Subject: Hinged connector for angled frames, 20 mm profile

Hello,

We build slanted racks and small enclosures from 20 x 20 aluminium profile. Square corners are well served, but for odd angles our fitters make plates by hand. We need a hinged connector that sits in the profile slots and joins two mitred ends at whatever angle the frame has. We would use about 10,000 a year. It is everyday hardware at a middle price.

It must fit slot B6. The mouth is 6.2 mm wide, the lips are 1.5 mm thick, and the floor is 5.5 mm below the face. Under the lips the slot is 11 mm wide, narrowing at 45 degrees towards the floor.

The angle between the profiles runs from straight through down to 25 degrees, bending either way. Our shortest members are 160 mm along the slot and take a connector at each end. Panels go over the joints, so nothing may stand above the profile face. The two faces should finish level within 0.5 mm.

Fitters have a mitre saw and hand keys, and the profiles must not be drilled. They assemble frames flat on a bench. The connector should arrive assembled and follow the hand while the second profile is pushed on. It must also be possible to loosen a joint and take it apart again.

In use a joint sees a steady pull of up to 300 N along either profile, at any angle. We would like half as much again in hand before anything stays bent. The frames stand indoors in dry rooms.

Regards

# The design

**What the slot and the corner ask**

The slot gives me 5.5 mm of depth, of which 4 mm lies under the lips. Everything has to live in there, hinge included. A 160 mm member with a connector at each end leaves 80 mm per arm.

The hard load case is a corner near 90 degrees. The butted mitres set the angle, but they cannot take a pull that opens the joint. Pull along one profile then acts sideways on the other arm's hinge end and bends it in the plane of the frame. The load is 300 N, with 450 N wanted before permanent set.

**Two tongues in one bar height**

Each arm is a slot nut drawn out into a bar: a rib in the mouth, wings under the lips, and a narrow tongue running to the pivot. Stacking two full-height bars at the pivot would need 9 mm, and the slot has 5.5. So the tongues must be thinned where they cross.

A fork around a single tongue would load the pin in double shear. It also splits a 4.5 mm bar into three layers of 1.5 mm. With a 5.9 mm wide tongue and a 14.1 mm lever, the middle layer sees 450 × 14.1 / (5.9² × 1.5 / 6) = 729 N/mm², too much for cold-drawn medium-carbon steel. A half lap gives two tongues of 2.25 mm and keeps both bodies at one level, so the profile faces finish level too. The pin works in single shear.

The section is 9.5 mm wide and 4.5 mm high, with wing tops at 3.5 mm. The 5.9 mm rib has 0.15 mm each side in the mouth. The bar has 0.5 mm of height to spare under the lips, so it slides in from the cut end. The wings carry 45 degree bevels underneath to follow the slot.

**How long the tongue must be**

At 25 degrees the wings of the two bodies must not collide. Half a width of 4.75 mm needs at least 4.75 / tan 12.5° = 21.4 mm from the pivot. I start the wings at 22.5 mm, which leaves about 0.5 mm between their corners at 25 degrees. They meet at 23.8 degrees.

The lap can end well before the wings. At 25 degrees the tongues cross only out to 2.95 / tan 12.5° = 13.3 mm. The lap ends at 14.6 mm with a 0.5 mm root radius, so the weakest section lies 14.1 mm from the pivot. Carried on to the wings, the lap would make that lever 22 mm, and a tongue would start to yield at about 565 × 12.9 / 22 = 331 N. From the step to the wings the tongue keeps its full height and sees at most 450 × 22 / 26 = 381 N/mm².

A plain 5.9 × 2.25 section has a modulus of 13.05 mm³. The upper tongue keeps the rib's rounded edges and has about 12.9. At 300 N the bending stress is 300 × 14.1 / 12.9 = 328 N/mm², and at 450 N it is 492. That rules out plain structural steel at 235 and zinc castings as well. I choose C45 bar, cold drawn to a yield of 565 N/mm², and that yield has to be certified on delivery.

The tip of the upper tongue reaches into the other profile's mouth. With 1 mm corner clips alone, its corners lie 3.5 mm from the pivot, while the half mouth is 3.1 mm. They would stand up to 0.4 mm into the lip at most angles. I therefore round the top 1.3 mm of the tip to a 2.95 mm radius about the pivot, which clears the lips by 0.15 mm at any angle. The lower tongue lies wholly below the lips and needs no such nose.

**Jamming the arm in the slot**

With no drilling allowed, each arm has to grip by itself. Two set screws run through each arm and push on the slot floor. The arm rises until its wings press under the lips, and the force closes within the profile. A key reaches the screws through the mouth, and loosening them frees the arm.

I use M5 × 5 screws to ISO 4026, bought in, four per connector. From flush to clamped takes 0.5 mm of lift plus about 0.2 mm of bite, which is under one turn. At 2 N m a screw gives roughly 2 / (0.2 × 0.005) = 2,000 N. With friction of 0.2 at floor and lips, two screws hold about 2 × 2 × 2,000 × 0.2 = 1,600 N lengthwise.

The screws sit 34 and 61.5 mm from the pivot, so they are 27.5 mm apart. A side load of 300 N at the pivot puts 300 × 34 / 27.5 = 371 N on the far screw and 671 N on the near one. Each can hold about 800 N by friction. At half that spacing the near screw would see about 1,040 N, and the arm would turn until its rib leaned on the mouth. The arm ends at 70 mm.

**A pivot that peening cannot lock**

The hinge must stay free, yet the rivet has to be closed hard. With a plain rivet through both arms, the closing force would set the friction. I give it a shoulder instead. The lower arm turns on a 3.1 mm journal in a 3.2 mm bore. The upper arm sits on the shoulder, over a 2.4 mm tenon in a 2.5 mm hole, and the peened tail clamps it there. With the lower eye down on the head, the journal stands 0.12 mm proud of it, so a dimension sets the end play.

Head and tail both lie in 90 degree countersinks. The head is flush with the underside, and the tail ends 0.1 mm below the rib. Shear on the tenon is 300 / 4.52 = 66 N/mm², and 100 at 450 N, which needs a yield of at least √3 × 100 = 173 N/mm². Soft C10C cold-heading steel spreads without cracking, but its yield has to be certified too, and the tenon's bending is still to be worked out.

**Making 20,000 arms a year**

Both arms come from one drawn T-bar, about 1,460 m a year before saw cuts. Drawing gives the section and the yield together. The height is held to 0.05 mm, because the upper tongue takes its thickness from it. Milling the T from flat bar would repeat that work on every piece. The sawn blanks have their wings milled off along the tongue, and the screw holes are countersunk, drilled and tapped. Then the lap is faced, from below on the upper arm and from the rib side on the lower. All cuts are open to the tool.

The rivet is cold-headed from wire, with its diameters stepping down from the head. Everything is zinc plated for dry rooms. Zinc tightens a thread by four times its thickness, so the coat stays at 5 to 8 microns and the arms are tapped 6G. That leaves room for 6 microns in the thread, so it is gauged after plating.

**Putting it together**

The rivet stands head down in a nest. The lower arm drops over it, rib up, and the upper arm goes on the shoulder. The tail is peened orbitally to a depth stop. The upper arm must then be tight and the lower one swing freely. Last, four screws are run in until their points are flush below.

**Check against the brief**

- Slot B6: met. The bar has 0.15 mm each side in the mouth and 0.5 mm in height.
- Straight to 25 degrees, either way: met, to 23.8 degrees.
- Two connectors in a 160 mm member: met, at 70 mm per arm.
- Nothing above the face: met at nominal sizes. Clamped, the rib and the screws end at least 0.3 mm below it, even if the lips give by the full 0.2 mm. The bar's tolerances take up to 0.15 mm of that, and the rest has to cover the tolerance of the lips' thickness.
- Faces level within 0.5 mm: not shown, and to be tested with the mitres butted. End play of up to 0.18 mm and 0.05 mm at each lap face add up to 0.28 mm, and the wing height's general tolerance of 0.1 mm on each arm makes it 0.48 mm. The profiles' own lips come on top, so the wing height needs a closer tolerance, and the buyer has to be asked for that of the lips.
- No drilling, hand keys, can be taken apart: met. The rivet itself cannot be replaced.
- Arrives assembled, follows the hand: met. Outside a profile nothing stops a screw from being run right out.
- 300 N at any angle: met for the tongues, open for the rivet until its bending and yield are known. The pull acts at the lap face, off the tongue's centre, so a pull along the tongue gives 4 × 300 / 13.2 = 91 N/mm². With the bending that makes √(328² + 91²) = 340 N/mm² at the worst angle, against 565. Grip in the slot, and the lips under screw force, are to be tested, once the lips' bending is worked out for the profile's alloy.
- Half as much again before permanent set: met for the tongues but for the notch at their step, open for the rivet, not met by the grip at 2 N m, to be tested for the slot. At 450 N and the worst angle a tongue sees √(492² + 136²) = 510 N/mm². The smallest permitted tongue, 5.8 × 2.15 mm with its step 0.2 mm further out, sees √(538² + 145²) = 557 N/mm², still under 565 but with little to spare. The notch at the step is not in that sum and has to be worked out; if it governs, the root radius must grow. At the near screw's hole the arm sees 450 × 34 / 33 = 464 N/mm². The grip gives way sooner: 450 N puts 450 × 61.5 / 27.5 = 1,006 N on the near screw, which holds about 800 N. From about 360 N the arm can turn until its rib leans on the mouth, and the test must show that the lips then stay straight. To hold 450 N the screws need 2 × 1,006 / 800 = 2.5 N m, which the lips must first be shown to bear. I rate the connector at 300 N, steady loads only, if the tests and the sums still open bear it out.
- Dry indoor use: met by the zinc.
- Middle price: not costed; bar, milling and riveting have to be priced before release.

The joint is weak across the plane of the frame. I estimate that the lower eye yields at about 1 N m, so the profiles must stay supported on the bench until the mitre is closed and clamped. The screws should be retightened before the panels cover them, and the grip test must show whether they then hold under a steady load.

design.py (build123d, millimetres) builds the pieces and their assembly, and ends with product, the parts list, where each made piece names the folder of its shop programs. Its other words: bodies: what moves as one, the first standing still; joins: how the copies of a body hold; joints: a tree, each at 0 in the pose drawn; holds_by: the pair that keeps a setting, or hand, or load; stops: copies that meet at the end of a range; order: each copy with the way it comes from, and how far; show: about six seconds of the product at work; stands: false if it is held, hung or bolted down; mounted: what a wall, door or bench holds; set: formed after fitting; comes_out: pulls right out; part_of: the larger machine; yearly: how many are made in a year; spec: the ratings, loads, sizes and flows of such a product; tolerances: datums, sizes and fits that matter, by piece.

FILE: design.py
"""Hinged slot connector for 20 x 20 profiles: two T-section arms on one rivet."""
from math import atan, degrees

from build123d import *


# Cold-drawn T-bar: a slot nut for slot B6 (mouth 6.2, 11 wide and 4 deep under the lips)
BAR_WIDTH = 9.5
BAR_HEIGHT = 4.5
RIB_WIDTH = 5.9
WING_TOP = 3.5
WING_WIDTH = (BAR_WIDTH - RIB_WIDTH) / 2  # also the height of the 45 degree bevel
WING_RADIUS = 0.6
RIB_RADIUS = 0.3

# Arms, measured from the pivot
ARM_LENGTH = 70
SHOULDER = 22.5  # the wings begin
STEP = 14.6  # the lap ends just beyond where the tongues cross when folded
TIP = 2.9
TIP_CHAMFER = 1
NOSE_FLOOR = WING_TOP - 0.3  # above it the upper tip is rounded, to turn between the other profile's lips
ROOT_RADIUS = 0.5
LAP = BAR_HEIGHT / 2  # height of the faces on which the tongues lap
SCREW_PLACES = (34, 61.5)
SINK_ANGLE = 90
SCREW_SINK = 6.5
TENON_HOLE = 2.5
TAIL_SINK = 4.4
PIVOT_BORE = 3.2
HEAD_SINK = 4.5

# Shoulder rivet: the peened tail clamps the upper arm on the shoulder, the lower arm swings freely on the journal
JOURNAL = PIVOT_BORE - 0.1
TENON = TENON_HOLE - 0.1
END_PLAY = 0.12  # of the lower arm between head and upper arm, 0.1 once plated
HEAD = 3.9
TAIL = 3.4
TAIL_FLAT = 2.7
TAIL_TOP = BAR_HEIGHT - 0.1

# Set screw ISO 4026 M5 x 5
THREAD = 5
PITCH = 0.8
SCREW_LENGTH = 5
SCREW_CHAMFER = 0.6
SOCKET = 2.5
SOCKET_DEPTH = 2
SOCKET_MOUTH = 3.2

BEND = 68.5  # from straight
FOLD = 180 - 2 * degrees(atan(BAR_WIDTH / 2 / SHOULDER))  # the wings meet
SLOT_ROOM = 4  # slot B6, from the lips to the floor
BITE = 0.2  # the point sinks into the floor and the lips give
CLAMP_STROKE = SLOT_ROOM - WING_TOP + BITE

HANGING = (Align.CENTER, Align.CENTER, Align.MAX)


def bar_section():
    """The drawn section: a rib between two bevelled wings."""
    rib, wing = RIB_WIDTH / 2, BAR_WIDTH / 2
    with BuildSketch() as section:
        Polygon((0, 0), (rib, 0), (wing, WING_WIDTH), (wing, WING_TOP), (rib, WING_TOP),
                (rib, BAR_HEIGHT), (0, BAR_HEIGHT), align=None)
        fillet([v for v in section.vertices() if v.X == wing], WING_RADIUS)
        fillet([v for v in section.vertices() if v.X == rib and v.Y > 0], RIB_RADIUS)
        mirror(about=Plane.YZ)
    return section.sketch


def arm_blank(lap_side):
    """An arm without its pivot hole; lap_side is 1 if the tongue is cut from above, -1 from below."""
    length = SHOULDER + TIP + BAR_WIDTH
    with BuildPart() as arm:
        with BuildSketch(Plane.YZ.offset(-TIP)):
            add(bar_section())
        extrude(amount=TIP + ARM_LENGTH)
        # Wings off along the tongue
        with BuildSketch():
            with Locations((SHOULDER - length / 2, 0)):
                with GridLocations(0, RIB_WIDTH + BAR_WIDTH, 1, 2):
                    RectangleRounded(length, BAR_WIDTH, ROOT_RADIUS)
        extrude(amount=BAR_HEIGHT, mode=Mode.SUBTRACT)
        # Half lap
        with BuildSketch(Plane.XZ):
            with Locations((STEP - length / 2, LAP + lap_side * BAR_HEIGHT / 2)):
                RectangleRounded(length, BAR_HEIGHT, ROOT_RADIUS)
        extrude(amount=BAR_WIDTH, both=True, mode=Mode.SUBTRACT)
        # Clipped corners of the tip
        with BuildSketch():
            with Locations((-TIP, RIB_WIDTH / 2), (-TIP, -RIB_WIDTH / 2)):
                RegularPolygon(TIP_CHAMFER, 4)
        extrude(amount=BAR_HEIGHT, mode=Mode.SUBTRACT)
        # M5 x 0.8 to ISO 261, through, tapped 6G to leave room for the zinc
        with Locations(*[(x, 0, BAR_HEIGHT) for x in SCREW_PLACES]):
            CounterSinkHole(THREAD / 2, SCREW_SINK / 2, counter_sink_angle=SINK_ANGLE)
    return arm.part


def make_upper_arm():
    with BuildPart() as arm:
        add(arm_blank(-1))
        # The nose that lies in the slot's mouth is no wider than the rib at any angle
        with BuildSketch(Plane.XY.offset(NOSE_FLOOR)):
            Rectangle(RIB_WIDTH, BAR_WIDTH, align=(Align.MAX, Align.CENTER))
            Circle(RIB_WIDTH / 2, mode=Mode.SUBTRACT)
        extrude(amount=BAR_HEIGHT, mode=Mode.SUBTRACT)
        with Locations((0, 0, BAR_HEIGHT)):
            CounterSinkHole(TENON_HOLE / 2, TAIL_SINK / 2, counter_sink_angle=SINK_ANGLE)
    return arm.part


def make_lower_arm():
    with BuildPart() as arm:
        add(arm_blank(1))
        # The rivet's head is sunk clear of the slot's floor
        with Locations(Rot(180, 0, 0)):
            CounterSinkHole(PIVOT_BORE / 2, HEAD_SINK / 2, counter_sink_angle=SINK_ANGLE)
    return arm.part


# Head and journal of the rivet as (radius, height)
RIVET_FOOT = [(0, 0), (HEAD / 2, 0), (HEAD / 2, (HEAD_SINK - HEAD) / 2 - END_PLAY),
              (JOURNAL / 2, (HEAD_SINK - JOURNAL) / 2 - END_PLAY), (JOURNAL / 2, LAP)]


def make_rivet():
    """As set: the tail is peened orbitally into the countersink, which spreads the tenon's end only."""
    with BuildPart() as rivet:
        with BuildSketch(Plane.XZ):
            Polygon(*RIVET_FOOT, (TENON / 2, LAP),
                    (TENON / 2, BAR_HEIGHT - (TAIL_SINK - TENON) / 2),
                    (TAIL / 2, BAR_HEIGHT - (TAIL_SINK - TAIL) / 2),
                    (TAIL_FLAT / 2, TAIL_TOP), (0, TAIL_TOP), align=None)
        revolve(axis=Axis.Z)
    return rivet.part


def make_set_screw():
    with BuildPart() as screw:
        Cylinder(THREAD / 2, SCREW_LENGTH, align=HANGING)
        chamfer(screw.edges().filter_by(GeomType.CIRCLE), SCREW_CHAMFER)
        with BuildSketch():
            RegularPolygon(SOCKET / 2, 6, major_radius=False)
        extrude(amount=-SOCKET_DEPTH, mode=Mode.SUBTRACT)
        # The socket's lead-in and its coned floor
        for z, diameter in ((0, SOCKET_MOUTH), (-SOCKET_DEPTH, SOCKET - 0.1)):
            with Locations((0, 0, z)):
                Cone(0, diameter / 2, diameter / 4, align=HANGING, mode=Mode.SUBTRACT)
    return screw.part


UPPER = Rot(0, 0, 180)
LOWER = Rot(0, 0, BEND)
SCREWS = [arm * Pos(x, 0, SCREW_LENGTH) for arm in (UPPER, LOWER) for x in SCREW_PLACES]

if __name__ == "__main__":
    set_screw = make_set_screw()
    assembly = Compound(children=[
        UPPER * make_upper_arm(),  # Upper arm-1
        LOWER * make_lower_arm(),  # Lower arm-1
        Location() * make_rivet(),  # Rivet-1
        *[place * set_screw for place in SCREWS],  # Set screw
    ])

CLAMP_TURN = 360 * CLAMP_STROKE / PITCH
# Outside a profile nothing stops a screw: it leaves its thread above or below
SCREW_RANGE = [-360 * BAR_HEIGHT / PITCH, 360 * SCREW_LENGTH / PITCH]
NUMBERS = range(1, len(SCREWS) + 1)

product = {
    "name": "Hinged slot connector for 20 profile",
    "yearly": 10000,
    "part_of": "aluminium profile frame",
    "pieces": {
        # The bar is C45+C to EN 10277, cold drawn to a yield of 565 N/mm2; the grade is named without its temper
        "Upper arm": {"folder": "upper_arm", "material": "steel C45", "finish": "zinc steel"},
        "Lower arm": {"folder": "lower_arm", "material": "steel C45", "finish": "zinc steel"},
        "Rivet": {"folder": "rivet", "material": "cold-heading steel C10C", "finish": "zinc steel", "set": True},
        "Set screw": {"bought": "ISO4026 M5x5", "finish": "zinc steel"},
    },
    "bodies": {
        "upper": ["Upper arm-1", "Rivet-1"],
        "lower": ["Lower arm-1"],
        **{f"screw {n}": [f"Set screw-{n}"] for n in NUMBERS},
    },
    "joins": [["Rivet-1", "Upper arm-1", "stake"]],
    "joints": [
        # The pivot is free: it follows the hand until both arms are clamped and the mitres butt
        {"name": "swing", "type": "hinge", "on": "upper", "moves": "lower", "at": [0, 0, LAP], "axis": [0, 0, 1],
         "range": [-FOLD - BEND, FOLD - BEND], "holds_by": "hand"},
        *[{"name": f"clamp {n}", "type": "screw", "on": arm, "moves": f"screw {n}", "at": list(place.position),
           "axis": [0, 0, -1], "pitch": PITCH, "range": SCREW_RANGE, "comes_out": True}
          for n, arm, place in zip(NUMBERS, ("upper", "upper", "lower", "lower"), SCREWS)],
    ],
    "stops": [{"joint": "swing", "at": end - BEND, "between": ["Upper arm-1", "Lower arm-1"]} for end in (-FOLD, FOLD)],
    "order": [
        {"put": ["Rivet-1"]},
        {"put": ["Lower arm-1"], "from": [0, 0, 1], "travel": 10},
        {"put": ["Upper arm-1"], "from": [0, 0, 1], "travel": 10},
        {"put": [f"Set screw-{n}" for n in NUMBERS], "from": [0, 0, 1], "travel": 10},
    ],
    "show": [
        {"move": {"swing": -90 - BEND}, "seconds": 1.5},
        {"move": {"swing": 120 - BEND}, "seconds": 2},
        {"move": {"swing": 0}, "seconds": 1},
        {"move": {f"clamp {n}": CLAMP_TURN for n in NUMBERS}, "seconds": 1.5},
    ],
    # The bands hold for the plated pieces; the head's countersink lies within 0.03 of its height under the lap face
    "tolerances": {
        "Upper arm": {"general": "ISO 2768-mK", "features": [
            {"at": [STEP / 2, 0, LAP], "place": 0.05},
            {"at": [STEP / 2, RIB_WIDTH / 2, LAP + 0.5], "place": 0.03},
            {"at": [STEP / 2, 0, BAR_HEIGHT], "place": 0.05}]},
        "Lower arm": {"general": "ISO 2768-mK", "features": [
            {"at": [0, PIVOT_BORE / 2, LAP - 0.5], "size": [-0.02, 0.08]},
            {"at": [STEP / 2, 0, LAP], "place": 0.05},
            {"at": [STEP / 2, RIB_WIDTH / 2, LAP - 0.5], "place": 0.03}]},
        "Rivet": {"general": "ISO 2768-mK", "features": [
            {"at": [0, JOURNAL / 2, LAP - 0.5], "size": [-0.04, 0.04]},
            {"at": [0, (JOURNAL + TENON) / 4, LAP], "place": 0.05}]},
    },
    "stands": False,
    "mounted": ["Upper arm-1"],
    "spec": {
        "size": [100, 72, SCREW_LENGTH],
        "grams": 33,
        "mates": [["Upper arm-1", "slot nut B6"], ["Lower arm-1", "slot nut B6"]],
        "loads": [{"on": "Lower arm-1", "newtons": 300, "way": list(LOWER.x_axis.direction),
                   "at": list((LOWER * Pos(SCREW_PLACES[0], 0, LAP)).position)}],
    },
}
